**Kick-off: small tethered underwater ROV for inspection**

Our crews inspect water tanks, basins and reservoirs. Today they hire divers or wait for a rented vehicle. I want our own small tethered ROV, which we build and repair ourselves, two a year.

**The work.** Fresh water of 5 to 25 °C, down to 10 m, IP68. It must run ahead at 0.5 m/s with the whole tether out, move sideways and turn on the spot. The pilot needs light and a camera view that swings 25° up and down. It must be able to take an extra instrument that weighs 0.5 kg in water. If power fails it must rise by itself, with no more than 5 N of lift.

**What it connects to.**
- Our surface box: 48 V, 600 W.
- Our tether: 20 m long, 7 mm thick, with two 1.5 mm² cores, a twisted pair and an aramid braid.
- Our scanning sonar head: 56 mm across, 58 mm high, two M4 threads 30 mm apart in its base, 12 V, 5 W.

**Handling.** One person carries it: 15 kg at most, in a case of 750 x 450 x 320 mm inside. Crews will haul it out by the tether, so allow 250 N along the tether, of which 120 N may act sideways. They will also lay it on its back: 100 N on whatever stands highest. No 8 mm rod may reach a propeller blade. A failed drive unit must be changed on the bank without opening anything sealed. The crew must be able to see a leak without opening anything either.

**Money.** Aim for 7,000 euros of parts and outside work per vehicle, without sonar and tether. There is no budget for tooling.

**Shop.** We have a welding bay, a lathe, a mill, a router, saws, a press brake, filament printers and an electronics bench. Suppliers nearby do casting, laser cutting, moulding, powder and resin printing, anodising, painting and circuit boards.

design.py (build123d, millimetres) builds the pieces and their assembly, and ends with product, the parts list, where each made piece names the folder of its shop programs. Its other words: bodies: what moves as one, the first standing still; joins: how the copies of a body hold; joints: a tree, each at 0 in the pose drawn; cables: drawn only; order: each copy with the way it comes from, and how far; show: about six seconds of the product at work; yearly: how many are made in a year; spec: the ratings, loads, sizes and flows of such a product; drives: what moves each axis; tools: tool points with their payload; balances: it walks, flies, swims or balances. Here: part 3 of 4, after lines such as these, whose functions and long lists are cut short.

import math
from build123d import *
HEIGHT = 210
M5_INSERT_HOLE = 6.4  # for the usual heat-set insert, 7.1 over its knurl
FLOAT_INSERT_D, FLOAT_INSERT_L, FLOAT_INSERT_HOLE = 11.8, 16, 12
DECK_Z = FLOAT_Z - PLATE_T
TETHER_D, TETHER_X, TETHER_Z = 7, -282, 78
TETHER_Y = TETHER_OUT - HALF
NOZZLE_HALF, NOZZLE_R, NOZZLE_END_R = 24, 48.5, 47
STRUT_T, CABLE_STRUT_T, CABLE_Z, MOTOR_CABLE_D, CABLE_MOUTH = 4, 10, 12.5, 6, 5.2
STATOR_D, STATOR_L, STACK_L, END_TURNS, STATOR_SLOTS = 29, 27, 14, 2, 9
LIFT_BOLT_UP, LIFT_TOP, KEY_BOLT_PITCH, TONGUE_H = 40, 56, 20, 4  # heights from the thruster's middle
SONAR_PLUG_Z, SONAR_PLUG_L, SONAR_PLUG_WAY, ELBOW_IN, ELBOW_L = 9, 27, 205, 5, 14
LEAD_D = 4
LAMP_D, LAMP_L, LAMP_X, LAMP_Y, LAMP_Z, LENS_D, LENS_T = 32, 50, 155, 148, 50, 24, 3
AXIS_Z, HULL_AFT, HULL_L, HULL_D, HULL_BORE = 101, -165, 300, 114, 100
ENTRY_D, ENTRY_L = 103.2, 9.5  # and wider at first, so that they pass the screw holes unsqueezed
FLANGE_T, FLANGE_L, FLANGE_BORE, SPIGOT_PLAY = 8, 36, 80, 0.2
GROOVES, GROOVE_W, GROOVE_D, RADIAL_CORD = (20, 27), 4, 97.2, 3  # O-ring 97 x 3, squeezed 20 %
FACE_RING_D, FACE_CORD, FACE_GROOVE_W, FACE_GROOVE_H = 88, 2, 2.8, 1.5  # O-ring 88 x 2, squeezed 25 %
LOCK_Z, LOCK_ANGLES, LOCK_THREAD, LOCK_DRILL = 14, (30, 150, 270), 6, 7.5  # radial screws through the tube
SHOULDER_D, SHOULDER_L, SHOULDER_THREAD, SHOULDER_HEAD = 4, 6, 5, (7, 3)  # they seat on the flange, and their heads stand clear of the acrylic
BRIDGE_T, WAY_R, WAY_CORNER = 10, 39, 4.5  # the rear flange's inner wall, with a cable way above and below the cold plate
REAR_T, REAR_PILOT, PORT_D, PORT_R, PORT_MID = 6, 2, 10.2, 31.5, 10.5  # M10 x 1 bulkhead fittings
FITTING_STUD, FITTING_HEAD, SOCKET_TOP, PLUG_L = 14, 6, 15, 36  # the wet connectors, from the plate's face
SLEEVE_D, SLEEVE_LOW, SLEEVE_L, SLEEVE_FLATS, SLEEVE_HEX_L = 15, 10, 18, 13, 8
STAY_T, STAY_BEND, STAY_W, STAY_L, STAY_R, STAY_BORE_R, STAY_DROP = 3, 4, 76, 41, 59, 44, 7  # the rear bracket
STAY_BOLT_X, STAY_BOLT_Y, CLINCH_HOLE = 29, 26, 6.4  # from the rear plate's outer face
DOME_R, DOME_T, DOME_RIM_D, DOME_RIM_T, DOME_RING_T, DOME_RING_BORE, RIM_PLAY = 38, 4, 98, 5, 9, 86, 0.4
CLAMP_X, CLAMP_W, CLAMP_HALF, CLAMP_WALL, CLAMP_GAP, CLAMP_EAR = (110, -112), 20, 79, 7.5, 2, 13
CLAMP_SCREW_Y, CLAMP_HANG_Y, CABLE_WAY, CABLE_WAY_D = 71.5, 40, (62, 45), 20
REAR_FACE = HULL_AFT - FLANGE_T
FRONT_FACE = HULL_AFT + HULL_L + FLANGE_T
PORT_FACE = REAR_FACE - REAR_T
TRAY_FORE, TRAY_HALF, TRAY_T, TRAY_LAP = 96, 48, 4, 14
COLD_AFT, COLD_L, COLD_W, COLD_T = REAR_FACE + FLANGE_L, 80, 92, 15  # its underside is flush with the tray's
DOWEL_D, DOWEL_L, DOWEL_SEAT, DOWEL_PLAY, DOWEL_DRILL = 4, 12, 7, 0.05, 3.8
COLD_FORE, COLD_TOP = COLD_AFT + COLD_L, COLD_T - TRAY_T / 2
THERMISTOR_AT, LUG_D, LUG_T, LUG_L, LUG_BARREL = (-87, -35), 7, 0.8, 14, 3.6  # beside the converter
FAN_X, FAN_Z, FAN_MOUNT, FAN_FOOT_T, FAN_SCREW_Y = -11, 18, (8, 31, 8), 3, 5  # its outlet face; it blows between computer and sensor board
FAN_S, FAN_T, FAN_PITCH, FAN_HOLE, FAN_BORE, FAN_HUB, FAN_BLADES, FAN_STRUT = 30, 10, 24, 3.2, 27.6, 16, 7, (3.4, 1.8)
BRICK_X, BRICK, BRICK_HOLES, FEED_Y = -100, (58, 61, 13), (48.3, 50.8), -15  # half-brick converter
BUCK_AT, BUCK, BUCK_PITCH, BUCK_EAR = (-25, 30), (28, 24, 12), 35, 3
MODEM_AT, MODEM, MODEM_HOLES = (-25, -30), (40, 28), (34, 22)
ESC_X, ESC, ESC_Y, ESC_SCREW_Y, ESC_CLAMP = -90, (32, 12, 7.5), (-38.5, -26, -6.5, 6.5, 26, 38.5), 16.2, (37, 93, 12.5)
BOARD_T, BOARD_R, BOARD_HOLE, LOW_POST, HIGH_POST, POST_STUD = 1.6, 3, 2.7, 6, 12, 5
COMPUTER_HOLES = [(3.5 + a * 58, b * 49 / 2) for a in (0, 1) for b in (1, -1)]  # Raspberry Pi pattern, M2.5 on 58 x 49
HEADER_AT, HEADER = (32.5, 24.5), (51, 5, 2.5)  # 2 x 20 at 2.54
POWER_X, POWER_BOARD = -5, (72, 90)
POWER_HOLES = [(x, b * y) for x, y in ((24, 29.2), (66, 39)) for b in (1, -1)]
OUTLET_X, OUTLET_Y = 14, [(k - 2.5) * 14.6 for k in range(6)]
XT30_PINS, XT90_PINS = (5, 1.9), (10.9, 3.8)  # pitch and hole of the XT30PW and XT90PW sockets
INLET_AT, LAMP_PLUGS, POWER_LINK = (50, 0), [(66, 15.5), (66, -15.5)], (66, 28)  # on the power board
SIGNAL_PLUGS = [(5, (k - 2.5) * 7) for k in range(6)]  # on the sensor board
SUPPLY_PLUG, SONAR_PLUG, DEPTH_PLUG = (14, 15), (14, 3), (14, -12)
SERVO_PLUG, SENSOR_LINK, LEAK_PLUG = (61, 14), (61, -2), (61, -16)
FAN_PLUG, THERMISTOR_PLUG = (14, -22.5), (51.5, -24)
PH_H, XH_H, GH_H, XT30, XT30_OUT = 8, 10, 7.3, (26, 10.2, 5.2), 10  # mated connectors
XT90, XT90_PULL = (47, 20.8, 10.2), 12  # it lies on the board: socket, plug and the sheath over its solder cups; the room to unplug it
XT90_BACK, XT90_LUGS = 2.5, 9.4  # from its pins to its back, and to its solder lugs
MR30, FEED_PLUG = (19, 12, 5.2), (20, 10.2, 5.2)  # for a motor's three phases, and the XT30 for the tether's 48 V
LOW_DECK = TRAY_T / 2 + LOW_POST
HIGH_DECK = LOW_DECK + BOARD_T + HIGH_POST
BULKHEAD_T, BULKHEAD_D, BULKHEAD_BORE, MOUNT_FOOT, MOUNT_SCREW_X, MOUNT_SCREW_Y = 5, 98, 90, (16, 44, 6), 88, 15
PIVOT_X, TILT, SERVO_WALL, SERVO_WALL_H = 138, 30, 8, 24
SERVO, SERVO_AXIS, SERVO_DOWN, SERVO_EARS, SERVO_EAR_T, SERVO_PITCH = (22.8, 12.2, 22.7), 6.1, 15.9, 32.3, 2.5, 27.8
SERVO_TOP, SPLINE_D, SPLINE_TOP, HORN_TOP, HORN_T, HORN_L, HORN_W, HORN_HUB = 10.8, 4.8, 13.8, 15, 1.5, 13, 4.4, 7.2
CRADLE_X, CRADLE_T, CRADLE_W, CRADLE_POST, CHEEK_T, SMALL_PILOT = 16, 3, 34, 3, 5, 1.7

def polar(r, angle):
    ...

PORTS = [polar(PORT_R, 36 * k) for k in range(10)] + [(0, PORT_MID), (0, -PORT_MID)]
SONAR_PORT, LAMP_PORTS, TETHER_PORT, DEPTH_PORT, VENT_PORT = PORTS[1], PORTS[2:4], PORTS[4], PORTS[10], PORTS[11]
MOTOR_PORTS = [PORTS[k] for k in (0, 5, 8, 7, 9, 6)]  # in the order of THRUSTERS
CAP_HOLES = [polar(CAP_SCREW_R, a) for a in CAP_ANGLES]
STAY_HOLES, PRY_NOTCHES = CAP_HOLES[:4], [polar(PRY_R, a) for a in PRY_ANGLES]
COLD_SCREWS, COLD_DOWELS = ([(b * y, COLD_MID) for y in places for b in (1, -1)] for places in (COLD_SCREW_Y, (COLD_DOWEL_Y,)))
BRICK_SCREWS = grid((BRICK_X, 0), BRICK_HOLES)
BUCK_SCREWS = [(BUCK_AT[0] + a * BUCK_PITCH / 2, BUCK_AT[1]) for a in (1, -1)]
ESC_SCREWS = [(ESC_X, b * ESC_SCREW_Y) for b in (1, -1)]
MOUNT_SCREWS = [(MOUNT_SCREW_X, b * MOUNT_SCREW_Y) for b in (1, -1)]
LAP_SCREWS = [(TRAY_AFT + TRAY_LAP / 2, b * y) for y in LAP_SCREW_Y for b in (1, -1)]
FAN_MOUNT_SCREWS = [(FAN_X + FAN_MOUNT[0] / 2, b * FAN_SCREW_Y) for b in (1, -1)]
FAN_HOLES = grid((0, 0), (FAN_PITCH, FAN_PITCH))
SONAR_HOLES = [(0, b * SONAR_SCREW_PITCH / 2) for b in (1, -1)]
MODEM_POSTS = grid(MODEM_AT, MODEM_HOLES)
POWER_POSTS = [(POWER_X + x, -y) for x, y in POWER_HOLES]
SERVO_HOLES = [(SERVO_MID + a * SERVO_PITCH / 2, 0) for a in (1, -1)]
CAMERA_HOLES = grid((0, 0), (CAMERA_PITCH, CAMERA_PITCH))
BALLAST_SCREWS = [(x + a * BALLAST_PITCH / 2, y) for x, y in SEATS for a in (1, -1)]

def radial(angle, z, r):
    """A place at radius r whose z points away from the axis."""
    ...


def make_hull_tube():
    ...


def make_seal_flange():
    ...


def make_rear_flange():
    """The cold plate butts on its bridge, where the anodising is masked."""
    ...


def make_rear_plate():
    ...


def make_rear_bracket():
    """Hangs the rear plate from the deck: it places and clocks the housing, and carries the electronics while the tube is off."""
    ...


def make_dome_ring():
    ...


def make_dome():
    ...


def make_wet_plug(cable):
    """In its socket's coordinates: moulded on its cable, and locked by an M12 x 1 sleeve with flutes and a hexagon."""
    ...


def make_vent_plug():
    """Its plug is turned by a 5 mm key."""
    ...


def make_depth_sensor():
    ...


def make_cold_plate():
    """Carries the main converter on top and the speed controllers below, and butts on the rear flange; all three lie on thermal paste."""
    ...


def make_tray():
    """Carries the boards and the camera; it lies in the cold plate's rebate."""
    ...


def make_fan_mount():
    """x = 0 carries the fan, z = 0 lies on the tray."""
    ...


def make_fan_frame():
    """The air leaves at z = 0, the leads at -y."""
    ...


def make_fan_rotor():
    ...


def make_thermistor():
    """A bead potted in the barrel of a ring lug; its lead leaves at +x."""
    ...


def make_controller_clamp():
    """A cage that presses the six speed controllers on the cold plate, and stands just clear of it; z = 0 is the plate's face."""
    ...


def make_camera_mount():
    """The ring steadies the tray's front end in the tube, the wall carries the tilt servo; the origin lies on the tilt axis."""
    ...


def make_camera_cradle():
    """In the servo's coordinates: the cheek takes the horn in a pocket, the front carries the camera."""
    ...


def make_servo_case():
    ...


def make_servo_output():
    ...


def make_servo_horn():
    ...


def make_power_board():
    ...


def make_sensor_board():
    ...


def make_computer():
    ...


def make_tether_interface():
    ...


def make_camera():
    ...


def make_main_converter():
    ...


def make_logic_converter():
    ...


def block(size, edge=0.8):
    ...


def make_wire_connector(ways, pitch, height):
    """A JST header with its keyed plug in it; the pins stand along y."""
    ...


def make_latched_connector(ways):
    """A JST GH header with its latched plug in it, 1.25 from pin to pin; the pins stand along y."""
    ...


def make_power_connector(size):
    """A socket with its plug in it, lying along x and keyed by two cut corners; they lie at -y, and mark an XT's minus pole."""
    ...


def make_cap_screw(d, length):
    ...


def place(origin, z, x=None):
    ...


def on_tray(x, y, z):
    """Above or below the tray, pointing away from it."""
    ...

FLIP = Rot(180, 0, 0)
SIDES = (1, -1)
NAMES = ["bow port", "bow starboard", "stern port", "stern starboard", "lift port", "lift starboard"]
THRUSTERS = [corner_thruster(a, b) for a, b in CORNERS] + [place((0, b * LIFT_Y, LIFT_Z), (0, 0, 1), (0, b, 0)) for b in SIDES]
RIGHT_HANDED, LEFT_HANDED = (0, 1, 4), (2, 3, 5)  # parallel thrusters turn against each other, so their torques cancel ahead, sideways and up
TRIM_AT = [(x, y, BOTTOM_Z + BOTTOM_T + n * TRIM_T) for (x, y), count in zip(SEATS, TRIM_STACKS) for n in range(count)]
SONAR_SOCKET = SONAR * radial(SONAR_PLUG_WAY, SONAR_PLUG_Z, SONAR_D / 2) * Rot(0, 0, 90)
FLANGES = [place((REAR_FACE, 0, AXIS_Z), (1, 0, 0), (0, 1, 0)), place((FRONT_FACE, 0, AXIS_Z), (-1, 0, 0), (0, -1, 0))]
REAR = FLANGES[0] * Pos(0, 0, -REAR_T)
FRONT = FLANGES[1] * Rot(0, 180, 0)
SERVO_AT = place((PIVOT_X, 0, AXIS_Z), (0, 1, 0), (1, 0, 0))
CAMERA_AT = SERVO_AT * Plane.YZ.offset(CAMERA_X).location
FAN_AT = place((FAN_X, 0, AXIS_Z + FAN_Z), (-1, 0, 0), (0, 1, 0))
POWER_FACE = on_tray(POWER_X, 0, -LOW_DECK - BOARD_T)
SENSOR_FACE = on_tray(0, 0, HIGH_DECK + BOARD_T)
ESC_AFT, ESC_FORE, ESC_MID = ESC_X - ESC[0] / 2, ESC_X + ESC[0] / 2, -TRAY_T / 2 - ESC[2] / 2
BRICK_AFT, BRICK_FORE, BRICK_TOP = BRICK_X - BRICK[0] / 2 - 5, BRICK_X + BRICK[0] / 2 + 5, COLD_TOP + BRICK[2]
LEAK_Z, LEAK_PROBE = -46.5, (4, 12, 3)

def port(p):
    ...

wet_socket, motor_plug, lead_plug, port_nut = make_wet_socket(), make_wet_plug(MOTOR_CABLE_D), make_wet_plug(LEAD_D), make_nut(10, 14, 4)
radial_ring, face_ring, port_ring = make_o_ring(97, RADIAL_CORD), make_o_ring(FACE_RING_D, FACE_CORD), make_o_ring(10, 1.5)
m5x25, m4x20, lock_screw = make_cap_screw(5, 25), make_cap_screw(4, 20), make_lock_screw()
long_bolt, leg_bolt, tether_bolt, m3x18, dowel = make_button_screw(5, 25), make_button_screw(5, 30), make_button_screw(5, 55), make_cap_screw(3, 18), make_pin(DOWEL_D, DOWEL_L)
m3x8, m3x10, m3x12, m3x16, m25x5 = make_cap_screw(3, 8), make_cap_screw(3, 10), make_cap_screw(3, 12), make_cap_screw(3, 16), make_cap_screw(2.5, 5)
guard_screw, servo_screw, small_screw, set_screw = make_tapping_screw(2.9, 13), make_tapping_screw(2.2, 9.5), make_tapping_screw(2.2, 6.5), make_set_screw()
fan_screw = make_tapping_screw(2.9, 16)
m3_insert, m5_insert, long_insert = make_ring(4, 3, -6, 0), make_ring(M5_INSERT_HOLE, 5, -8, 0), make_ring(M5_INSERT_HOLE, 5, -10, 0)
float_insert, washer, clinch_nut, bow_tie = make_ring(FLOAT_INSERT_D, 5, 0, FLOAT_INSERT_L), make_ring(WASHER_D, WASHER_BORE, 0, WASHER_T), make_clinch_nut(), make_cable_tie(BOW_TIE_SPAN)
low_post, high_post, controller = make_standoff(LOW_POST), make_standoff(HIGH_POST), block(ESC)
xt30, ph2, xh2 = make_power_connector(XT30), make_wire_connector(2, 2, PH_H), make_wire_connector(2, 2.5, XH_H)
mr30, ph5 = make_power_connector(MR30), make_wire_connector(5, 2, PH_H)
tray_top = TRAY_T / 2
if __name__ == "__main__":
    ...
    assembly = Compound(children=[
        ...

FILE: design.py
        *[Pos(x, b * CLAMP_SCREW_Y, AXIS_Z + CLAMP_GAP / 2) * FLIP * long_insert for x in CLAMP_X for b in SIDES],  # Clamp insert
        *[Pos(x, b * CLAMP_SCREW_Y, AXIS_Z - CLAMP_GAP / 2 - CLAMP_EAR) * FLIP * m5x25 for x in CLAMP_X for b in SIDES],  # Clamp screw
        FLANGES[0] * Pos(0, 0, FLANGE_T) * make_hull_tube(),  # Hull tube-1
        FLANGES[0] * make_rear_flange(),  # Rear flange-1
        FLANGES[1] * make_seal_flange(),  # Seal flange-1
        *[p * Pos(0, 0, z + GROOVE_W / 2) * radial_ring for p in FLANGES for z in GROOVES],  # Radial O-ring
        *[p * Pos(0, 0, FACE_GROOVE_H / 2) * face_ring for p in FLANGES],  # Face O-ring
        *[p * radial(a, LOCK_Z, (ENTRY_D - SPIGOT_PLAY) / 2) * lock_screw for p in FLANGES for a in LOCK_ANGLES],  # Lock screw
        REAR * make_rear_plate(),  # Rear plate-1
        *[port(p) * m3x12 for p in CAP_HOLES if p not in STAY_HOLES],  # Rear screw
        Pos(PORT_FACE, 0, AXIS_Z) * make_rear_bracket(),  # Rear bracket-1
        *[Pos(PORT_FACE + STAY_BOLT_X, b * STAY_BOLT_Y, DECK_Z - STAY_T) * FLIP * clinch_nut for b in SIDES],  # Clinch nut
        *[port(p) * Pos(0, 0, STAY_T) * m3x16 for p in STAY_HOLES],  # Rear bracket screw
        *[port(p) * wet_socket for p in MOTOR_PORTS],  # Motor socket
        *[port(p) * wet_socket for p in (*LAMP_PORTS, SONAR_PORT)],  # Lead socket
        port(TETHER_PORT) * wet_socket,  # Tether socket-1
        *[port(p) * motor_plug for p in MOTOR_PORTS],  # Motor plug
        *[port(p) * lead_plug for p in (*LAMP_PORTS, SONAR_PORT)],  # Lead plug
        port(TETHER_PORT) * make_wet_plug(TETHER_D),  # Tether plug-1
        port(VENT_PORT) * make_vent_plug(),  # Vent plug-1
        port(DEPTH_PORT) * make_depth_sensor(),  # Depth sensor-1
        *[port(p) * Pos(0, 0, 0.575) * port_ring for p in PORTS],  # Port O-ring
        *[REAR * Pos(*p, REAR_T + REAR_PILOT) * port_nut for p in PORTS],  # Port nut
        FRONT * make_dome(),  # Dome-1
        FRONT * make_dome_ring(),  # Dome ring-1
        *[FRONT * Pos(*p, DOME_RING_T) * m3x16 for p in CAP_HOLES],  # Dome screw
        Pos(0, 0, AXIS_Z) * make_cold_plate(),  # Cold plate-1
        *[FLANGES[0] * Pos(*p, FLANGE_L + DOWEL_SEAT - DOWEL_L) * dowel for p in COLD_DOWELS],  # Dowel
        *[FLANGES[0] * Pos(*p, FLANGE_L - BRIDGE_T) * FLIP * m4x20 for p in COLD_SCREWS],  # Cold plate screw
        Pos(0, 0, AXIS_Z) * make_tray(),  # Tray-1
        *[on_tray(*p, COLD_TOP) * m3x16 for p in LAP_SCREWS],  # Tray screw

        on_tray(BRICK_X, 0, COLD_TOP) * make_main_converter(),  # Main converter-1
        *[on_tray(*p, BRICK_TOP) * m3x18 for p in BRICK_SCREWS],  # Converter screw
        on_tray(BRICK_AFT + FEED_PLUG[0] / 2, FEED_Y, BRICK_TOP) * make_power_connector(FEED_PLUG),  # Feed connector-1
        on_tray(*THERMISTOR_AT, COLD_TOP) * make_thermistor(),  # Thermistor-1
        on_tray(*THERMISTOR_AT, COLD_TOP + LUG_T) * make_cap_screw(3, 6),  # Thermistor screw-1
        on_tray(FAN_X, 0, tray_top) * make_fan_mount(),  # Fan mount-1
        *[on_tray(*p, tray_top + FAN_FOOT_T) * m3x8 for p in FAN_MOUNT_SCREWS],  # Fan mount screw
        FAN_AT * make_fan_frame(),  # Fan frame-1
        FAN_AT * make_fan_rotor(),  # Fan rotor-1
        *[FAN_AT * Pos(x, y, FAN_T) * fan_screw for x, y in FAN_HOLES if y > 0],  # Fan screw
        on_tray(*BUCK_AT, tray_top) * make_logic_converter(),  # Logic converter-1
        *[on_tray(*p, tray_top + BUCK_EAR) * m3x8 for p in BUCK_SCREWS],  # Ear screw
        *[on_tray(ESC_X, y, -tray_top) * controller for y in ESC_Y],  # Speed controller
        *[on_tray(ESC_AFT - MR30[0] / 2, y, -tray_top) * mr30 for y in ESC_Y],  # Phase connector
        on_tray(ESC_X, 0, -tray_top) * make_controller_clamp(),  # Controller clamp-1
        *[on_tray(*p, -tray_top - ESC_CLAMP[2]) * m3x18 for p in ESC_SCREWS],  # Controller screw
        *[on_tray(*p, tray_top) * low_post for p in COMPUTER_HOLES + MODEM_POSTS],  # Low standoff
        *[on_tray(*p, -tray_top) * low_post for p in POWER_POSTS],  # Low standoff
        *[on_tray(*p, LOW_DECK + BOARD_T) * high_post for p in COMPUTER_HOLES],  # High standoff
        on_tray(0, 0, LOW_DECK) * make_computer(),  # Computer-1
        on_tray(*MODEM_AT, LOW_DECK) * make_tether_interface(),  # Tether interface-1
        on_tray(0, 0, HIGH_DECK) * make_sensor_board(),  # Sensor board-1
        on_tray(POWER_X, 0, -LOW_DECK) * make_power_board(),  # Power board-1
        *[SENSOR_FACE * Pos(*p) * m25x5 for p in COMPUTER_HOLES],  # Board screw
        *[on_tray(*p, LOW_DECK + BOARD_T) * m25x5 for p in MODEM_POSTS],  # Board screw
        *[POWER_FACE * Pos(*p) * m25x5 for p in POWER_HOLES],  # Board screw
        on_tray(*HEADER_AT, HIGH_DECK) * FLIP * block((*HEADER[:2], HIGH_POST - HEADER[2]), 0.3),  # Header socket-1
        *[SENSOR_FACE * Pos(*p) * ph2 for p in (*SIGNAL_PLUGS, LEAK_PLUG)],  # Two-way connector
        *[p * ph5 for p in (SENSOR_FACE * Pos(*SENSOR_LINK), POWER_FACE * Pos(*POWER_LINK))],  # Five-way connector
        SENSOR_FACE * Pos(*SERVO_PLUG) * make_wire_connector(3, 2, PH_H),  # Three-way connector-1
        SENSOR_FACE * Pos(*SONAR_PLUG) * make_wire_connector(4, 2, PH_H),  # Four-way connector-1
        SENSOR_FACE * Pos(*DEPTH_PLUG) * make_latched_connector(4),  # Depth connector-1
        SENSOR_FACE * Pos(*FAN_PLUG) * make_latched_connector(3),  # Fan connector-1
        SENSOR_FACE * Pos(*THERMISTOR_PLUG) * Rot(0, 0, -90) * make_latched_connector(2),  # Thermistor connector-1
        SENSOR_FACE * Pos(*SUPPLY_PLUG) * xh2,  # Supply connector-1
        *[POWER_FACE * Pos(*p) * xh2 for p in LAMP_PLUGS],  # Supply connector
        *[POWER_FACE * Pos(XT30[0] / 2 - XT30_OUT, y) * xt30 for y in OUTLET_Y],  # Outlet connector
        POWER_FACE * Pos(*INLET_AT) * Pos(XT90[0] / 2 - XT90_BACK, 0) * Rot(0, 0, 180) * make_power_connector(XT90),  # Inlet connector-1
        Pos(PIVOT_X, 0, AXIS_Z) * make_camera_mount(),  # Camera mount-1
        *[on_tray(*p, -tray_top - MOUNT_FOOT[2]) * m3x10 for p in MOUNT_SCREWS],  # Mount screw
        place((TRAY_FORE, 0, AXIS_Z + LEAK_Z), (-1, 0, 0), (0, 0, 1)) * block(LEAK_PROBE, 0.5),  # Leak probe-1
        SERVO_AT * make_servo_case(),  # Servo case-1
        SERVO_AT * make_servo_output(),  # Servo output-1
        SERVO_AT * make_servo_horn(),  # Servo horn-1
        *[SERVO_AT * Pos(*p, SERVO_EAR_T) * servo_screw for p in SERVO_HOLES],  # Servo screw
        SERVO_AT * make_camera_cradle(),  # Camera cradle-1
        SERVO_AT * Pos(0, 0, HORN_TOP - HORN_T + CHEEK_T) * make_cap_screw(2, 8),  # Horn screw-1
        CAMERA_AT * make_camera(),  # Camera-1
        *[CAMERA_AT * Pos(*p, BOARD_T) * small_screw for p in CAMERA_HOLES],  # Camera screw
    ])


# ================================================================ cables
def cable(d, finish, corners, slack=()):
    """A cable along a line of corners, each rounded to four diameters or as far as its legs allow; the slack ones sweep wide."""
    points = [Vector(*p) for p in corners]
    ways = [(b - a).normalized() for a, b in zip(points, points[1:])]
    legs = [(b - a).length for a, b in zip(points, points[1:])]
    halves = [0, *(math.radians(u.get_angle(v)) / 2 for u, v in zip(ways, ways[1:])), 0]
    tangents = [math.tan(h) for h in halves]
    room = [leg / max(a + b, 1e-6) for leg, a, b in zip(legs, tangents, tangents[1:])]
    stations = [(points[0], ways[0])]
    for k in range(1, len(points) - 1):
        r, u, v = min(150 if k in slack else 4 * d, room[k - 1], room[k]), ways[k - 1], ways[k]
        stations.append((points[k] - u * r * tangents[k], u))
        if halves[k] > 0.3:
            stations.append((points[k] + (v - u).normalized() * r * (1 / math.cos(halves[k]) - 1), (u + v).normalized()))
        stations.append((points[k] + v * r * tangents[k], v))
    stations.append((points[-1], ways[-1]))
    kept = [s for s, after in zip(stations, stations[1:]) if (after[0] - s[0]).length > 0.4 * d] + stations[-1:]
    kept[0] = stations[0]
    return {"d": d, "finish": finish, "through": [["frame", [round(v, 2) for v in p], [round(v, 3) for v in way]] for p, way in kept]}


def spot(location, *p):
    return tuple((location * Pos(*p)).position)


def dry(*points):
    """Points whose heights count from the housing's axis."""
    return [(x, y, AXIS_Z + z) for x, y, z in points]


def plug(face, at, high, rise):
    """The last two corners of a lead that comes down into an upright plug."""
    return [spot(face, *at, high + rise), spot(face, *at, high)]


def along_hull(b, lane, start, hole):
    """From x = start aft through the clamps' cable ways, inboard of the stern thruster, and into a wet plug from outside the ring, so that it crosses no other plug."""
    (y, z), behind = lane
    way = [(start, b * (CABLE_WAY[0] + y), CABLE_WAY[1] + z), (DROP_X, b * (CABLE_WAY[0] + y), CABLE_WAY[1] + z)]
    return dry(*way, *[(x, b * y, z) for x, y, z in behind], (LOOP_X, *hole), (WET_END, *hole))


BLACK, WET_END, DRY_END = "black rubber", PORT_FACE - PLUG_L, PORT_FACE + FITTING_STUD
MOTOR_CONTROLLERS = (5, 0, 3, 2, 4, 1)  # which speed controller each thruster has
DROP_X, LOOP_X = CLAMP_X[1] - 30, WET_END - 21  # where the cables leave their lanes, and where they turn forward again
# each lane: its place in the cable way, and its corners from there to the loop
BOW_LANE = (5.5, 1), [(DROP_X, 69, -19), (LOOP_X, 63, -21)]
LIFT_LANE = (-2, -5), [(DROP_X, 62, -43), (LOOP_X, 55, -43)]
LAMP_LANE = (-3.5, 5.5), [(REAR_FACE, 45, 54), (LOOP_X, 43, 54)]


def motor_cable(k):
    t, b, hole = THRUSTERS[k], SIDES[k % 2], MOTOR_PORTS[k]
    way = [spot(t, -STATOR_D / 2, 0, CABLE_Z)]
    x, y, z = spot(t, -NOZZLE_R - 20, 0, CABLE_Z)
    if k < 2:
        way += [(x, y, z), *along_hull(b, BOW_LANE, FRONT_FACE, hole)]
    elif k < 4:
        way += [(x, y, z), *dry((x, y, -54), (-200, b * 42, -54), (LOOP_X, b * 40, -54), (LOOP_X, *hole), (WET_END, *hole))]
    else:
        way += [(x, y, z), (-35, y, z), *along_hull(b, LIFT_LANE, -70, hole)]
    return cable(MOTOR_CABLE_D, BLACK, way)


def motor_tails(k):
    """Under the flange's bridge to the speed controller's plug."""
    hole, plug_at, end = MOTOR_PORTS[k], (ESC_Y[MOTOR_CONTROLLERS[k]], -TRAY_T / 2 - MR30[2] / 2), ESC_AFT - MR30[0]
    if k < 2:
        under = (SIDES[k] * 34.5, -6)
        way = [(DRY_END + 4.5, *hole), (COLD_AFT - BRIDGE_T - 2, *under), (COLD_AFT, *under), (end - 3.5, *plug_at)]
    else:
        way = [(DRY_END + 9, *hole), (end - 9, *plug_at)]
    return cable(5, BLACK, dry((DRY_END, *hole), *way, (end, *plug_at)))


def lamp_leads(k):
    b, hole = SIDES[k], LAMP_PORTS[k]
    wet = [(LAMP_X - LAMP_L / 2, b * LAMP_Y, LAMP_Z), (112, b * LAMP_Y, LAMP_Z), (90, b * 95, 85), *dry((70, b * 54, 42)), *along_hull(b, LAMP_LANE, 45, hole)]
    tails = dry((DRY_END, *hole), (DRY_END + 8, *hole), (-140, b * 6, 31), (-33, b * 4, 31), (-33, b * 16, -35))
    return [cable(LEAD_D, BLACK, wet), cable(LEAD_D, BLACK, tails + plug(POWER_FACE, LAMP_PLUGS[1 - k], XH_H, 16))]


def main_lead(b, finish):
    """From the converter down through the tray, forward under the power board, and round into the end of the XT90's plug at three diameters' radius."""
    d, y = 4.5, b * 2.3
    x, pole, z = spot(POWER_FACE, INLET_AT[0] + XT90[0] - XT90_BACK, -b * XT90_PINS[0] / 2, XT90[2] / 2)
    bow = 3 * d
    return cable(d, finish, [*dry((BRICK_FORE, y, BRICK_TOP - 5), (-42, y, BRICK_TOP - 5), (-42, y, -34), (40, y, -34)), (x - bow, pole, z - 2 * bow), (x + bow, pole, z - 2 * bow), (x + bow, pole, z), (x, pole, z)])


def thermistor_core(off):
    """One of the two cores, which run off to either side of the lead's line."""
    (x, y), (plug_x, plug_y) = THERMISTOR_AT, THERMISTOR_PLUG
    way = dry((x + LUG_L, y + off, COLD_TOP + (LUG_T + LUG_BARREL) / 2), (-68, y + off, 15.5), (-55, off - 40, 21), (0, off - 39, 24), (44 - off / 2, off - 30, 36))
    return cable(0.9, "grey plastic", way + plug(SENSOR_FACE, (plug_x - off, plug_y + off / 2), GH_H, 7))


def fan_core(off, finish):
    """Forward between the two middle pulse leads, then across to the fan's plug."""
    way = [spot(FAN_AT, off, -FAN_S / 2 - rise, 1) for rise in (0, 5)] + dry((9 + off, off, 37), (9 + off, off - 17, 37))
    return cable(0.9, finish, way + plug(SENSOR_FACE, (FAN_PLUG[0], FAN_PLUG[1] + off), GH_H, 6.5))


def controller_leads(k):
    y, outlet, b = ESC_Y[k], OUTLET_Y[5 - k], 1 if k > 2 else -1
    mouth = spot(POWER_FACE, -XT30_OUT, outlet, XT30[2] / 2)
    lane = b * (10, 22.5, 35)[int(abs(k - 2.5))]
    power = cable(4.5, "red rubber", [*dry((ESC_FORE, y, ESC_MID - 1), (ESC_FORE + 5, y, ESC_MID - 1)), (ESC_FORE + 19, *mouth[1:]), mouth])
    signal = cable(1.6, "white plastic", [*dry((ESC_FORE, lane, -4), (-52, lane, -4), (-52, lane, 25), (-20, SIGNAL_PLUGS[k][1], 38)), *plug(SENSOR_FACE, SIGNAL_PLUGS[k], PH_H, 7)])
    return [power, signal]


ON_FLOAT = HEIGHT + LEAD_D / 2 + 0.5
SONAR_LEAD = [spot(SONAR_SOCKET, -ELBOW_L - run, 0, SONAR_PLUG_L - ELBOW_IN) for run in (0, 11)]
# Supply rails:
#   48 V, 12 A: from the surface box, an isolated supply with a 15 A fuse and a stop relay; the stop button, its insulation monitor and the
#       leak probe's alarm each open that relay. Through the tether, its wet plug and an XT30 to both converters, in 1.5 mm2 all the way.
#   12 V, 39 A: main converter (50 A), by two 6 mm2 leads and a lying XT90 to the power board, which measures the rail's current and voltage. There
#       a 15 A fuse and an XT30 for each speed controller (9.4 A rated, 17 A for seconds), a 5 A fuse and a switch for the lamps, 1 A for the sonar.
#       Four thrusters at their rating, lamps and sonar would take 40.5 A; when more than 39 A is asked, the microcontroller scales all six thrusters back.
#   5 V, 5 A: logic converter, to the tether interface, and through a 3 A fuse on the sensor board to computer, servo and fan. It stays in the housing.
#   3.3 V: the sensor board's regulator, for its microcontroller, inertial sensor, compass and RS-485 driver, the depth sensor and the thermistor.
# Each thruster: three 1.5 mm2 cores, a wet plug and an MR30 to its speed controller, which takes pulses from the sensor board; no brake, no encoder.
# Tilt servo, depth sensor, leak probe, thermistor, fan and sonar: each a lead to the sensor board. Camera: USB to the computer. The lamps are off until they are called.
# The sonar's 12 V is on the only four-way PH header; the depth sensor's plug is a GH, and neither fits the other's header.
# The fan only circulates the sealed housing's air, and runs whenever the computer does. From 70 C on the cold plate the microcontroller scales the thrusters back, and at 80 C it stops them.
# The tether: 20 m of two 1.5 mm2 cores and a twisted pair in an aramid braid, made up with its gland, termination and plug. It sinks by 0.3 N a metre; a foam float of 35 cm3 on each metre cancels that.
# Only its last half metre is drawn, up to the first float, and no ties on the leads; a lead of several cores is one line
# Commands and video: the tether's twisted pair, the tether interface, a network lead. A watchdog stops all thrusters in 0.5 s.
CABLES = [
    cable(TETHER_D, "#b9c95a rubber", [(-505, 0, 410), (-510, -100, 312), (-515, -170, 190), (-465, TETHER_Y, TETHER_Z + 5), (-370, TETHER_Y, TETHER_Z), (-196, TETHER_Y, TETHER_Z), (-196, -106, 57), (-252, -88, 57),
                                       *dry((-252, *TETHER_PORT), (WET_END, *TETHER_PORT))], slack=range(5)),
    cable(5, "red rubber", dry((DRY_END, *TETHER_PORT), (DRY_END + 8, *TETHER_PORT), *[(BRICK_AFT - run, FEED_Y, BRICK_TOP + FEED_PLUG[2] / 2) for run in (8, 0)])),
    *[lead(k) for lead in (motor_cable, motor_tails) for k in range(6)],
    *[lead for k in range(2) for lead in lamp_leads(k)],
    cable(LEAD_D, BLACK, [*SONAR_LEAD, (-78, -176, 240), (-128, -154, 217), (-106, -185, ON_FLOAT), (-32, -182, ON_FLOAT), (-64, -116, ON_FLOAT), (-12, -74, ON_FLOAT), (-58, 2, ON_FLOAT), (-128, 42, ON_FLOAT), (-205, 63, ON_FLOAT),
                          (-254, 63, ON_FLOAT + 3), (-254, 40, 165), *dry((-248, *SONAR_PORT), (WET_END, *SONAR_PORT))], slack=range(2, 11)),
    cable(LEAD_D, BLACK, [*dry((DRY_END, *SONAR_PORT), (DRY_END + 8, *SONAR_PORT), (-136, 19, 29), (-100, 14, 42), (-10, 5, 45)), *plug(SENSOR_FACE, SONAR_PLUG, PH_H, 14)]),
    *[lead for k in range(6) for lead in controller_leads(k)],
    main_lead(1, "red rubber"), main_lead(-1, BLACK),
    cable(4, "red rubber", dry((-108, 21, BRICK_TOP), (-108, 21, BRICK_TOP + 14), (-68, 26, 33), (-34, 26, 26.5), (-34, 26, TRAY_T / 2 + BUCK[2]))),
    cable(2, "blue plastic", dry((DRY_END, TETHER_PORT[0] - 3.5, TETHER_PORT[1]), (COLD_AFT, -30, 19), (-128, -35, 23), (-75, -34, 24), (-54, -30, 24.5), (-37, -33, 25), (-37, -33, LOW_DECK + BOARD_T + 8))),
    *[thermistor_core(off) for off in (0.6, -0.6)],
    fan_core(0.6, "red plastic"), fan_core(-0.6, BLACK),
    cable(2, "red rubber", dry((-25, 22, TRAY_T / 2 + BUCK[2]), (-25, 22, 28), (-37, -26, 28), (-37, -26, LOW_DECK + BOARD_T + 8))),
    cable(2.5, "red rubber", [*dry((-16, 26, TRAY_T / 2 + BUCK[2]), (-16, 26, 36), (-4, 14, 44)), *plug(SENSOR_FACE, SUPPLY_PLUG, XH_H, 9)]),
    cable(3, "blue plastic", dry((87, 17.8, 16), (103, 17.8, 16), (103, -8, 41), (20, -14, 43), (-13, -28, 36), (-13, -30, LOW_DECK + BOARD_T + 8))),
    cable(2, "grey plastic", [*dry((DRY_END, *DEPTH_PORT), (DRY_END + 5, *DEPTH_PORT), (-141, 0, 35), (-100, -4, 42), (-10, -9, 45)), *plug(SENSOR_FACE, DEPTH_PLUG, GH_H, 12)]),
    cable(1.6, "white plastic", [*plug(SENSOR_FACE, SENSOR_LINK, PH_H, 7)[::-1], *dry((74, -24, 34), (74, -34, 22), (74, -34, -24)), *plug(POWER_FACE, POWER_LINK, PH_H, 8)]),
    cable(1.6, "grey plastic", [*plug(SENSOR_FACE, LEAK_PLUG, PH_H, 6.5)[::-1], *dry((72, -29, 33), (77, -38, 20), (77, -38, -22), (77, -20, -42), (78, 0, LEAK_Z - 0.5), (TRAY_FORE - LEAK_PROBE[2], 0, LEAK_Z - 0.5))]),
    *[cable(1.2, finish, [*dry((PIVOT_X + SERVO_AXIS, y - 12, 0), (PIVOT_X + 10.5, y - 12, 0), (PIVOT_X + 10.5, y - 12, 9), (110, y - 12, 20), (85, y, 37)), *plug(SENSOR_FACE, (SERVO_PLUG[0], SERVO_PLUG[1] + y), PH_H, 6)])
      for y, finish in ((-1.5, "orange plastic"), (0, "red plastic"), (1.5, "brown plastic"))],
    # The camera's lead bows up and to port, with slack for the whole tilt.
    {"d": 3, "finish": BLACK, "through": [["camera", list(spot(CAMERA_AT, -13, 4, -3)), [-1, 0, 0]], ["frame", [PIVOT_X - 13, 17, AXIS_Z + 29], [-1, 0, 0]], ["frame", [94, -1, AXIS_Z + 20], [-1, 0, 0]], ["frame", [87, -1, AXIS_Z + 20], [-1, 0, 0]]]},
]


# ================================================================ order of assembly
def copies(name, first=1, last=None):
    return [f"{name}-{n}" for n in range(first, (last or first) + 1)]


def own(name, k, each=1):
    """The copies that belong to the k-th of several like assemblies."""
    return copies(name, k * each + 1, (k + 1) * each)


def put(names, way=None, travel=25):
    names = [names] if isinstance(names, str) else names
    return {"put": names, "from": [round(v, 4) for v in way], "travel": travel} if way else {"put": names}


def group(name, *steps):
    return {"group": name, "steps": list(steps)}


def bolted(joint, numbers, way, travel=25, bolt="bolt"):
    """The washers of some bolts of one kind, then the bolts."""
    return [put([f"{joint} washer-{n}" for n in numbers], way, 10), put([f"{joint} {bolt}-{n}" for n in numbers], way, travel)]


def heading(location, *way):
    return tuple((location * Pos(*way)).position - location.position)


def propeller_copy(k):
    return f"Right propeller-{RIGHT_HANDED.index(k) + 1}" if k in RIGHT_HANDED else f"Left propeller-{LEFT_HANDED.index(k) + 1}"


def bracket_of(k):
    """A thruster's bracket, and the number of the first of its two inserts."""
    return (f"Corner bracket-{k + 1}", 6 * (k % 2) + 2 * (k // 2) + 1) if k < 4 else (f"Lift bracket-{k - 3}", 13 + 2 * (k - 4))


def thruster_steps(k):
    fore, aft, out = (heading(THRUSTERS[k], *way) for way in ((0, 0, 1), (0, 0, -1), (1, 0, 0)))
    name, (bracket, insert), bushes, guards = NAMES[k], bracket_of(k), own("Bush", k, 2), own("Guard", k, 2)
    return [
        group(f"{name} rotor", put(own("Rotor bell", k)), put(own("Shaft", k), fore), put(own("Magnet ring", k), fore, 55)),
        group(f"{name} motor", put(own("Motor base", k)), put(bushes[0], fore), put(bushes[1], aft), put(own("Stator", k), aft, 35),
              put(f"@{name} rotor", aft, 55), put(own("Shaft collar", k), fore), put(own("Set screw", k), out)),
        group(f"{name} bracket", put(bracket), put(copies("Bracket insert", insert, insert + 1), (0, SIDES[k % 2], 0))),
        group(f"{name} thruster", put(own("Nozzle", k)), put(own("Foot insert", k, 4), out), put(f"@{name} motor", aft, 60), put(own("Duct key", k), aft, 40),
              put(own("Nose cone", k), fore), put(own("Motor screw", k, 2), fore, 45), put(propeller_copy(k), aft, 40), put(own("Tail cone", k), aft),
              put(own("Propeller screw", k, 2), aft, 45), put(guards[0], fore, 45), put(guards[1], aft, 45), put(own("Guard screw", 2 * k, 2), fore),
              put(own("Guard screw", 2 * k + 1, 2), aft), put(f"@{name} bracket", out), put(own("Foot screw", k, 4), out, 50)),
    ]


def side_steps(k):
    b, side = SIDES[k], ("port", "starboard")[k]
    inward, outward = (0, -b, 0), (0, b, 0)
    return [
        group(f"{side} lamp", put(own("Lamp clamp", k)), put(copies("Bracket insert", 6 * k + 5, 6 * k + 6), outward), put([*own("Lamp", k), *own("Lamp window", k)], FORE, 60),
              put(own("Lamp screw", k), ABOVE, 30), put(own("Lamp nut", k), BELOW)),
        group(f"{side} side", put(("Side plate-1", "Starboard plate-1")[k]),
              *([put("Tether bracket-1", inward), *bolted("Anchor", (1, 2), outward, 30), put(copies("Anchor nut", 1, 2), inward, 12), put("Tether saddle-1", inward, 25),
                 put("Tether termination-1", inward), put("Gland nut-1", inward), put("Tether gland-1", AFT, 12), put("Tether cap-1", inward, 12),
                 *bolted("Tether", (1, 2), outward, 60), put(copies("Tether washer", 3, 4), inward, 12), put(copies("Tether nut", 1, 2), inward, 12), {"put": TIES, "in_place": "tied"}] if b < 0 else []),
              put([f"@bow {side} thruster"], inward, 60), put([f"@stern {side} thruster"], inward, 60), put([f"@lift {side} thruster"], inward, 60),
              put(f"@{side} lamp", inward, 40), put([f"Bracket washer-{n}" for n in (*range(6 * k + 1, 6 * k + 7), 13 + 2 * k, 14 + 2 * k)], outward, 10),
              put(copies(("Bracket bolt", "Starboard bracket bolt")[k], 1, 8), outward)),
    ]


FORE, AFT, ABOVE, BELOW, PORT, STARBOARD = (1, 0, 0), (-1, 0, 0), (0, 0, 1), (0, 0, -1), (0, 1, 0), (0, -1, 0)
TIES = ["Cable tie-1", *copies("Bow cable tie", 1, 2)]
FITTINGS = copies("Motor socket", 1, 6) + copies("Lead socket", 1, 3) + ["Tether socket-1", "Vent plug-1", "Depth sensor-1"]
FITTED = dict(zip((*MOTOR_PORTS, *LAMP_PORTS, SONAR_PORT, TETHER_PORT, VENT_PORT, DEPTH_PORT), FITTINGS))
PLUGS = [f"Motor plug-{n}" for n in (3, 4, 5, 6, 1, 2)] + copies("Lead plug", 1, 3) + ["Tether plug-1"]
SENSOR_CONNECTORS = copies("Two-way connector", 1, 7) + ["Three-way connector-1", "Four-way connector-1", "Five-way connector-1", "Supply connector-1", "Depth connector-1", "Fan connector-1", "Thermistor connector-1"]
POWER_CONNECTORS = ["Five-way connector-2", *copies("Supply connector", 2, 3), *copies("Outlet connector", 1, 6), "Inlet connector-1"]
ORDER = [
    *[step for k in range(6) for step in thruster_steps(k)],
    *side_steps(0), *side_steps(1),
    group("sensor board", put("Sensor board-1"), put(SENSOR_CONNECTORS, ABOVE), put("Header socket-1", BELOW)),
    group("power board", put("Power board-1"), put(POWER_CONNECTORS, BELOW)),
    group("camera", put("Camera cradle-1"), put("Camera-1", FORE), put(copies("Camera screw", 1, 4), FORE)),
    group("camera head", put("Camera mount-1"), put("Leak probe-1", AFT), put(["Servo case-1", "Servo output-1"], ABOVE, 30), put(copies("Servo screw", 1, 2), PORT),
          put("Servo horn-1", PORT), put("@camera", PORT, 50), put("Horn screw-1", PORT)),
    group("rear plate", put("Rear plate-1"), put(copies("Port O-ring", 1, 12), AFT),  # each fitting is tightened in turn, from the middle outward
          *[step for n in range(len(PORTS), 0, -1) for step in (put(FITTED[PORTS[n - 1]], AFT), put(f"Port nut-{n}", FORE))]),
    group("rear bracket", put("Rear bracket-1"), put(copies("Clinch nut", 1, 2), BELOW)),
    group("cold plate", put("Cold plate-1"), put(copies("Dowel", 1, 2), AFT)),
    group("fan", put("Fan mount-1"), put(["Fan frame-1", "Fan rotor-1"], AFT), put(copies("Fan screw", 1, 2), AFT)),
    group("rear end", put("Rear flange-1"), put(copies("Radial O-ring", 1, 2), FORE), put("@cold plate", FORE), put(copies("Cold plate screw", 1, 4), AFT, 50),
          put("Tray-1", BELOW), put(copies("Tray screw", 1, 4), ABOVE), put(["Main converter-1", "Logic converter-1", "Thermistor-1"], ABOVE),
          put([*copies("Converter screw", 1, 4), *copies("Ear screw", 1, 2), "Thermistor screw-1"], ABOVE), put("Feed connector-1", ABOVE),
          put("@fan", ABOVE), put(copies("Fan mount screw", 1, 2), ABOVE, 35),
          put(copies("Speed controller", 1, 6), BELOW), put(copies("Phase connector", 1, 6), BELOW), put("Controller clamp-1", BELOW), put(copies("Controller screw", 1, 2), BELOW),
          put(copies("Low standoff", 1, 8), ABOVE), put(copies("Low standoff", 9, 12), BELOW), put("@power board", BELOW), put(copies("Board screw", 9, 12), BELOW),
          put(["Computer-1", "Tether interface-1"], ABOVE), put(copies("High standoff", 1, 4), ABOVE), put("@sensor board", ABOVE), put(copies("Board screw", 1, 8), ABOVE),
          put("@camera head", FORE, 30), put(copies("Mount screw", 1, 2), BELOW),
          put("Face O-ring-1", AFT), put("@rear plate", AFT), put(copies("Rear screw", 1, 2), AFT), put("@rear bracket", AFT, 60), put(copies("Rear bracket screw", 1, 4), AFT)),
    group("front end", put("Seal flange-1"), put(copies("Radial O-ring", 3, 4), AFT), put("Face O-ring-2", FORE), put("Dome-1", FORE), put("Dome ring-1", FORE, 55), put(copies("Dome screw", 1, 6), FORE)),
    group("housing", put("Hull tube-1"), put("@rear end", AFT, 360), put("@front end", FORE, 80),
          *[put(f"Lock screw-{3 * k + n + 1}", heading(FLANGES[k], *polar(1, a))) for k in range(2) for n, a in enumerate(LOCK_ANGLES)]),
    *[group(f"upper clamp {k + 1}", put(own("Upper clamp", k)), put(own("Hanger insert", k, 2), ABOVE), put(own("Clamp insert", k, 2), BELOW), put(own("Clamp liner", k), BELOW, 70)) for k in range(2)],
    *[group(f"lower clamp {k + 1}", put(own("Lower clamp", k)), put(own("Clamp liner", k + 2), ABOVE, 70)) for k in range(2)],
    group("stern", put("Stern plate-1"), put(copies("Angle bracket", 5, 6), ABOVE), *bolted("Angle", range(9, 13), BELOW), put(copies("Angle nut", 9, 12), ABOVE)),
    group("bottom", put("Bottom plate-1"), put(copies("Angle bracket", 7, 10), BELOW), *bolted("Bottom", range(1, 9), ABOVE, 30), put(copies("Bottom nut", 1, 8), BELOW),
          put("@stern", ABOVE), *bolted("Stern", (1, 2), ABOVE, 35), put(copies("Stern washer", 3, 4), BELOW), put(copies("Stern nut", 1, 2), BELOW),
          put(["Ballast bar-1", "After ballast bar-1"], BELOW), *[put(name, ABOVE) for name in copies("Trim plate", 1, len(TRIM_AT))], put(copies("Ballast screw", 1, len(BALLAST_SCREWS)), ABOVE, 30)),
    group("deck", put("Deck-1"), put(copies("Angle bracket", 1, 4), ABOVE), *bolted("Angle", range(1, 9), BELOW), put(copies("Angle nut", 1, 8), ABOVE),
          put("@upper clamp 1", BELOW), put("@upper clamp 2", BELOW), *bolted("Hanger", range(1, 5), ABOVE, bolt="screw"), put("@housing", BELOW, 80), *bolted("Hanger", (5, 6), ABOVE, bolt="screw"),
          put("@lower clamp 1", BELOW, 80), put("@lower clamp 2", BELOW, 80), put(copies("Clamp screw", 1, 4), BELOW, 30)),
    group("float", put("Float-1"), put(copies("Float insert", 1, 4), BELOW)),
    group("sonar", put("Sonar arm-1"), put(copies("Bracket insert", 17, 18), STARBOARD), put(["Sonar head-1", "Sonar plug-1"], ABOVE), put(copies("Sonar screw", 1, 2), BELOW)),
    put("@port side"),
    put("@deck", STARBOARD, 150), *bolted("Frame", (1, 2), PORT), put(copies("Frame nut", 1, 2), STARBOARD),
    {"put": ["@bottom"], "path": [[0, -10, 0], [0, 0, -80]]}, *bolted("Frame", (3, 4, 5), PORT), put(copies("Frame nut", 3, 5), STARBOARD),
    put("@starboard side", STARBOARD, 150), put(copies("Frame washer", 6, 10), STARBOARD, 10), put(copies("Starboard frame bolt", 1, 5), STARBOARD, 30),
    {"put": copies("Frame nut", 6, 7), "path": [[0, 15, 0], [0, 0, 60]]}, {"put": copies("Frame nut", 8, 9), "path": [[0, 22, 0], [0, 0, -30]]},
    {"put": ["Frame nut-10"], "path": [[0, 25, 0], [-100, 0, 0]]},
    *[put(name, AFT, 60) for name in PLUGS],  # one by one from the bottom of the ring, while the float is still off
    put("@float", ABOVE, 50), *bolted("Float", range(1, 5), BELOW, 160, bolt="screw"),
    {"put": ["@sonar"], "path": [[0, TONGUE_H + 2, 0], [0, 0, 40]]}, put(copies("Bracket washer", 17, 18), STARBOARD, 10), put(copies("Starboard bracket bolt", 9, 10), STARBOARD),
]


# ================================================================ product
def made(name, material, finish):
    return {name: {"folder": name.lower().replace(" ", "_"), "material": material, "finish": finish}}


def stainless(standard, *names):
    return {name: {"bought": standard, "material": "stainless steel 316", "finish": "stainless steel"} for name in names}


def unit(name, sold_as, material, finish, grams, *threads):
    return {name: {"bought": sold_as, "material": material, "finish": finish, "grams": grams, **({"threads": list(threads)} if threads else {})}}


def thread(male, d, pitch, low, high, at=(0, 0)):
    return {"male": male, "d": d, "pitch": pitch, "from": [*at, low], "to": [*at, high]}


def standoff(name, length, grams):
    return unit(name, f"male-female hexagon standoff M2.5 x {length} + {POST_STUD}, brass", "brass", "brass", grams, thread(True, 2.5, 0.45, 0, -POST_STUD), thread(False, 2.5, 0.45, length, length - 4.5))


AL, NYLON, ANODISED, PLATE_COLOUR = "aluminium 6061-T6", "black plastic", "black anodised", "#3f7480 plastic"
MOTOR = "frameless outrunner motor 2914, 12 V, 17 A, 0.45 N m, potted for flooded use"
FAN_NAME = "axial fan 30 x 30 x 10, 5 V 0.6 W, 7 m3/h"
SERVO_NAME = "hobby servo micro 13 g, metal gears, 0.18 N m"
LAMP_NAME, SONAR_NAME, GLAND_NAME = "subsea LED lamp 12 V 15 W", "miniature scanning sonar head 12 V 5 W, RS-485", "cable gland M16 x 1.5 with bend protection, cable 4.5 to 10 mm, nylon"
M10 = thread(True, 10, 1, 0, -FITTING_STUD)
WET_CONNECTORS = {"Motor": "3 poles 20 A", "Lead": "4 poles 5 A", "Tether": "2 poles 20 A and a data pair"}  # each kind is keyed differently
PRINTED = ["Nozzle", "Duct key", "Guard", "Nose cone", "Tail cone", "Right propeller", "Left propeller", "Corner bracket", "Lift bracket", "Sonar arm", "Lamp clamp",
           "Upper clamp", "Lower clamp", "Controller clamp", "Camera mount", "Camera cradle", "Fan mount", "Tether saddle", "Tether cap"]
PIECES = [
    made("Side plate", "HDPE", PLATE_COLOUR), made("Starboard plate", "HDPE", PLATE_COLOUR), made("Float", "foam", "#dc7535 paint"), made("Deck", "HDPE", NYLON), made("Bottom plate", "HDPE", NYLON), made("Stern plate", "HDPE", PLATE_COLOUR),
    made("Angle bracket", "aluminium 6063-T6", ANODISED), made("Tether bracket", "aluminium 5052-H32", ANODISED),
    *[made(name, "stainless steel 316", "stainless steel") for name in ("Ballast bar", "After ballast bar", "Trim plate", "Shaft collar")], made("Cold plate", AL, "aluminium"),
    *[made(name, "PA12", NYLON) for name in PRINTED],
    *[made(name, AL, ANODISED) for name in ("Motor base", "Rotor bell", "Seal flange", "Rear flange", "Rear plate", "Dome ring")],
    made("Hull tube", "acrylic", "clear"), made("Clamp liner", "rubber EPDM", BLACK),
    made("Tray", "aluminium 5052-H32", "aluminium"), made("Rear bracket", "aluminium 5052-H32", ANODISED), made("Power board", "FR4", "green plastic"), made("Sensor board", "FR4", "green plastic"),
    unit("Stator", MOTOR, "copper on silicon steel, in epoxy", "#2f5a3a plastic", 72), unit("Magnet ring", MOTOR, "stainless steel 430 and NdFeB", "stainless steel", 39),
    unit("Bush", "flanged plain bush 5 x 7 x 5, flange 11, PTFE-filled acetal, 0.29 MPa m/s dry, wide clearance for running under water", "acetal (POM)", "dark grey plastic", 0.22),
    unit("Servo case", SERVO_NAME, "pa6, glass-filled", NYLON, 12.7), unit("Servo output", SERVO_NAME, "brass", "brass", 0.7, thread(False, 2, 0.4, SPLINE_TOP, SPLINE_TOP - 4.2)),

    unit("Servo horn", "servo horn, one arm 13 mm, for a 4.8 mm spline", "pom", "white plastic", 0.4),
    unit("Camera", "USB board camera 1080p, 5 V 1 W, 32 x 32, M12 lens", "FR4", NYLON, 16),
    unit("Computer", "single-board computer Raspberry Pi 4, 5 V 5 W", "FR4", "green plastic", 50),
    unit("Tether interface", "two-wire Ethernet tether interface module 5 V 2 W", "FR4", "blue plastic", 14),
    unit("Main converter", "half-brick DC-DC converter 48 V to 12 V, 600 W, 93 % efficient", "aluminium", "dark grey paint", 135),
    unit("Logic converter", "potted DC-DC converter 48 V to 5 V, 5 A", "aluminium", "dark grey paint", 22),
    unit("Speed controller", "reversible brushless speed controller 12 V 30 A", "FR4", "blue plastic", 9),
    unit("Fan frame", FAN_NAME, "pbt, glass-filled", NYLON, 5.2), unit("Fan rotor", FAN_NAME, "pbt, glass-filled, on a steel ring magnet", "dark grey plastic", 3.6),
    unit("Thermistor", "NTC thermistor 10 k in an M3 ring lug", "tinned copper", "tin", 1),
    unit("Leak probe", "self-adhesive leak probe", "FR4", "white plastic", 0.3),
    unit("Lamp", LAMP_NAME, "aluminium", ANODISED, 78), unit("Lamp window", LAMP_NAME, "glass", "clear", 3.4),
    unit("Sonar head", SONAR_NAME, "aluminium and polyurethane", NYLON, 270, *[thread(False, 4, 0.7, 0, 9, p) for p in SONAR_HOLES]),
    unit("Sonar plug", SONAR_NAME, "stainless steel 316", "stainless steel", 16),
    unit("Dome", "optical dome port, acrylic, 84 mm, flange 98", "acrylic", "clear", 66),
    unit("Tether gland", GLAND_NAME, "pa6", "#dfe8d8 plastic", 7, thread(True, 16, 1.5, 0, -9)), unit("Gland nut", GLAND_NAME, "pa6", "#dfe8d8 plastic", 1.3, thread(False, 16, 1.5, 0, 5)),
    unit("Tether termination", "potted cone termination for the aramid braid of a 7 mm tether, 1.5 kN, fitted by the cable maker", "stainless steel 316", "stainless steel", 22),
    *[unit(f"{use} socket", f"underwater bulkhead socket M10 x 1 with tails, keyed, {poles}", "aluminium", "red anodised", 8, M10, thread(True, 12, 1, SOCKET_TOP, FITTING_HEAD)) for use, poles in WET_CONNECTORS.items()],
    *[unit(f"{use} plug", f"underwater cable plug with locking sleeve, 13 across flats, keyed, {poles}", "polyurethane and brass", NYLON, 8, thread(False, 12, 1, SLEEVE_LOW, SOCKET_TOP)) for use, poles in WET_CONNECTORS.items()],
    unit("Vent plug", "enclosure vent M10 x 1 with hexagon socket plug", "aluminium", ANODISED, 8, M10), unit("Depth sensor", "pressure sensor 30 bar, 3.3 V, in an M10 x 1 body", "aluminium", "red anodised", 8, M10),
    unit("Port nut", "bulkhead nut M10 x 1, 14 across flats", "aluminium", "red anodised", 1, thread(False, 10, 1, 0, 4)),
    unit("Float insert", "bonding insert M5 x 16", "stainless steel 316", "stainless steel", 11, thread(False, 5, 0.8, 0, FLOAT_INSERT_L)),
    standoff("Low standoff", LOW_POST, 1.1), standoff("High standoff", HIGH_POST, 2.1),
    unit("Header socket", "pin socket 2 x 20, 2.54 mm", "pbt", NYLON, 3),
    *[unit(f"{word}-way connector", f"JST PH connector {n}-way, header and plug", "pa6", "white plastic", 0.15 * n) for word, n in (("Two", 2), ("Three", 3), ("Four", 4), ("Five", 5))],
    *[unit(f"{use} connector", f"JST GH connector {n}-way, header and latched plug", "pa9t", "white plastic", 0.08 * n) for use, n in (("Thermistor", 2), ("Fan", 3), ("Depth", 4))],
    unit("Supply connector", "JST XH connector 2-way, header and plug", "pa6", "white plastic", 0.5),
    *[unit(name, "XT30 connector, socket and plug, 15 A, 30 A peak", "pa6", "yellow plastic", 2.5) for name in ("Outlet connector", "Feed connector")],
    unit("Inlet connector", "XT90PW right-angle connector, socket and sheathed plug, 45 A", "pa6", "yellow plastic", 17), unit("Phase connector", "MR30 connector, three poles, socket and plug, 15 A, 30 A peak", "pa6", "yellow plastic", 2.5),
    *[unit(name, "black outdoor cable tie, 4.8 wide, cut to length", "pa66", NYLON, grams) for name, grams in (("Cable tie", 0.8), ("Bow cable tie", 1))],
    {name: {"bought": f"ORING {size}", "material": "rubber NBR"} for name, size in (("Radial O-ring", "97x3"), ("Face O-ring", "88x2"), ("Port O-ring", "10x1.5"))},
    {"Foot insert": {"bought": "INSERT M3x6"}}, stainless("CLINCH M5", "Clinch nut"),
    *[unit(name, f"heat-set insert M5 x {length}, 7.1 over the knurl, for a {M5_INSERT_HOLE} hole", "brass", "brass", 0.13 * length, thread(False, 5, 0.8, 0, -length))
      for name, length in (("Bracket insert", 8), ("Hanger insert", 8), ("Clamp insert", 10))],
    *[unit(f"{joint} washer", "large washer ISO7093 M5, 15 x 1, A4", "stainless steel 316", "stainless steel", 1.2) for joint in ("Angle", "Bottom", "Stern", "Frame", "Bracket", "Float", "Hanger", "Anchor", "Tether")],
    unit("Lock screw", f"shoulder screw {SHOULDER_D} x {SHOULDER_L}, M3 x {SHOULDER_THREAD}, A4", "stainless steel 316", "stainless steel", 1.7, thread(True, 3, 0.5, 0, -SHOULDER_THREAD)),
    stainless("ISO7380 M5x20", "Angle bolt", "Frame bolt", "Starboard bracket bolt", "Float screw"), stainless("ISO7380 M5x16", "Bracket bolt", "Hanger screw"),
    stainless("ISO7380 M5x25", "Bottom bolt", "Ballast screw", "Starboard frame bolt", "Anchor bolt"), stainless("ISO7380 M5x30", "Stern bolt"), stainless("ISO7380 M5x55", "Tether bolt"), stainless("ISO4762 M3x18", "Converter screw", "Controller screw"),
    stainless("ISO7380 M4x12", "Sonar screw"), stainless("ISO4762 M5x25", "Clamp screw"), stainless("ISO4762 M4x20", "Lamp screw", "Cold plate screw"), stainless("ISO4762 M3x6", "Thermistor screw"), stainless("ISO2338 4x12", "Dowel"),
    stainless("ISO4762 M3x8", "Fan mount screw", "Ear screw"), stainless("ISO4762 M3x10", "Foot screw", "Mount screw"), stainless("ISO4762 M3x12", "Motor screw", "Propeller screw", "Rear screw"),
    stainless("ISO4762 M3x16", "Dome screw", "Rear bracket screw", "Tray screw"), stainless("ISO4762 M2.5x5", "Board screw"), stainless("ISO4762 M2x8", "Horn screw"),
    stainless("TAPPING 2.9x13", "Guard screw"), stainless("TAPPING 2.9x16", "Fan screw"), stainless("TAPPING 2.2x9.5", "Servo screw"), stainless("TAPPING 2.2x6.5", "Camera screw"), stainless("ISO4026 M3x3", "Set screw"), stainless("ISO2338 5x50", "Shaft"),
    stainless("ISO7040 M5", "Angle nut", "Bottom nut", "Stern nut", "Frame nut", "Anchor nut", "Tether nut"), stainless("ISO10511 M4", "Lamp nut"),
]
JOINS = [
    *[[f"{a}-{k}", f"{b}-{k}", "glue"] for k in range(1, 7) for a, b in (("Stator", "Motor base"), ("Magnet ring", "Rotor bell"))],  # waterproof epoxy
    *[[f"Shaft-{k}", f"Rotor bell-{k}", "press"] for k in range(1, 7)],  # pressed in with retaining compound
    *[[name, f"Motor base-{k + 1}", "press"] for k in range(6) for name in own("Bush", k, 2)],
    # The inserts in nylon are knurled and melted in with a hot iron
    *[[name, f"{holder}-{k + 1}", "press"] for piece, holder, each, count in (("Foot insert", "Nozzle", 4, 6), ("Hanger insert", "Upper clamp", 2, 2), ("Clamp insert", "Upper clamp", 2, 2))
      for k in range(count) for name in own(piece, k, each)],
    *[[f"Bracket insert-{first + n}", bracket, "press"] for bracket, first in [*map(bracket_of, range(6)), ("Lamp clamp-1", 5), ("Lamp clamp-2", 11), ("Sonar arm-1", 17)] for n in range(2)],
    *[[name, "Float-1", "glue"] for name in copies("Float insert", 1, 4)],
    *[[f"Clamp liner-{n + 1}", clamp, "glue"] for n, clamp in enumerate(copies("Upper clamp", 1, 2) + copies("Lower clamp", 1, 2))],
    *[[f"Lamp-{k}", f"Lamp clamp-{k}", "clamp"] for k in (1, 2)],
    *[[name, "Sensor board-1", "solder"] for name in SENSOR_CONNECTORS + ["Header socket-1"]],
    *[[name, "Power board-1", "solder"] for name in POWER_CONNECTORS],
    *[[f"Phase connector-{k}", f"Speed controller-{k}", "solder"] for k in range(1, 7)],
    ["Feed connector-1", "Main converter-1", "solder"],
    ["Leak probe-1", "Camera mount-1", "glue"],
    *[[name, "Cold plate-1", "press"] for name in copies("Dowel", 1, 2)],
    *[[name, "Rear bracket-1", "press"] for name in copies("Clinch nut", 1, 2)],
    *[[name, "Starboard plate-1", "tie"] for name in TIES],
]


def spin(*turns):
    """Revolutions of the six propellers."""
    return {f"{name} propeller": 360 * n * (1 if k in RIGHT_HANDED else -1) for k, (name, n) in enumerate(zip(NAMES, turns))}
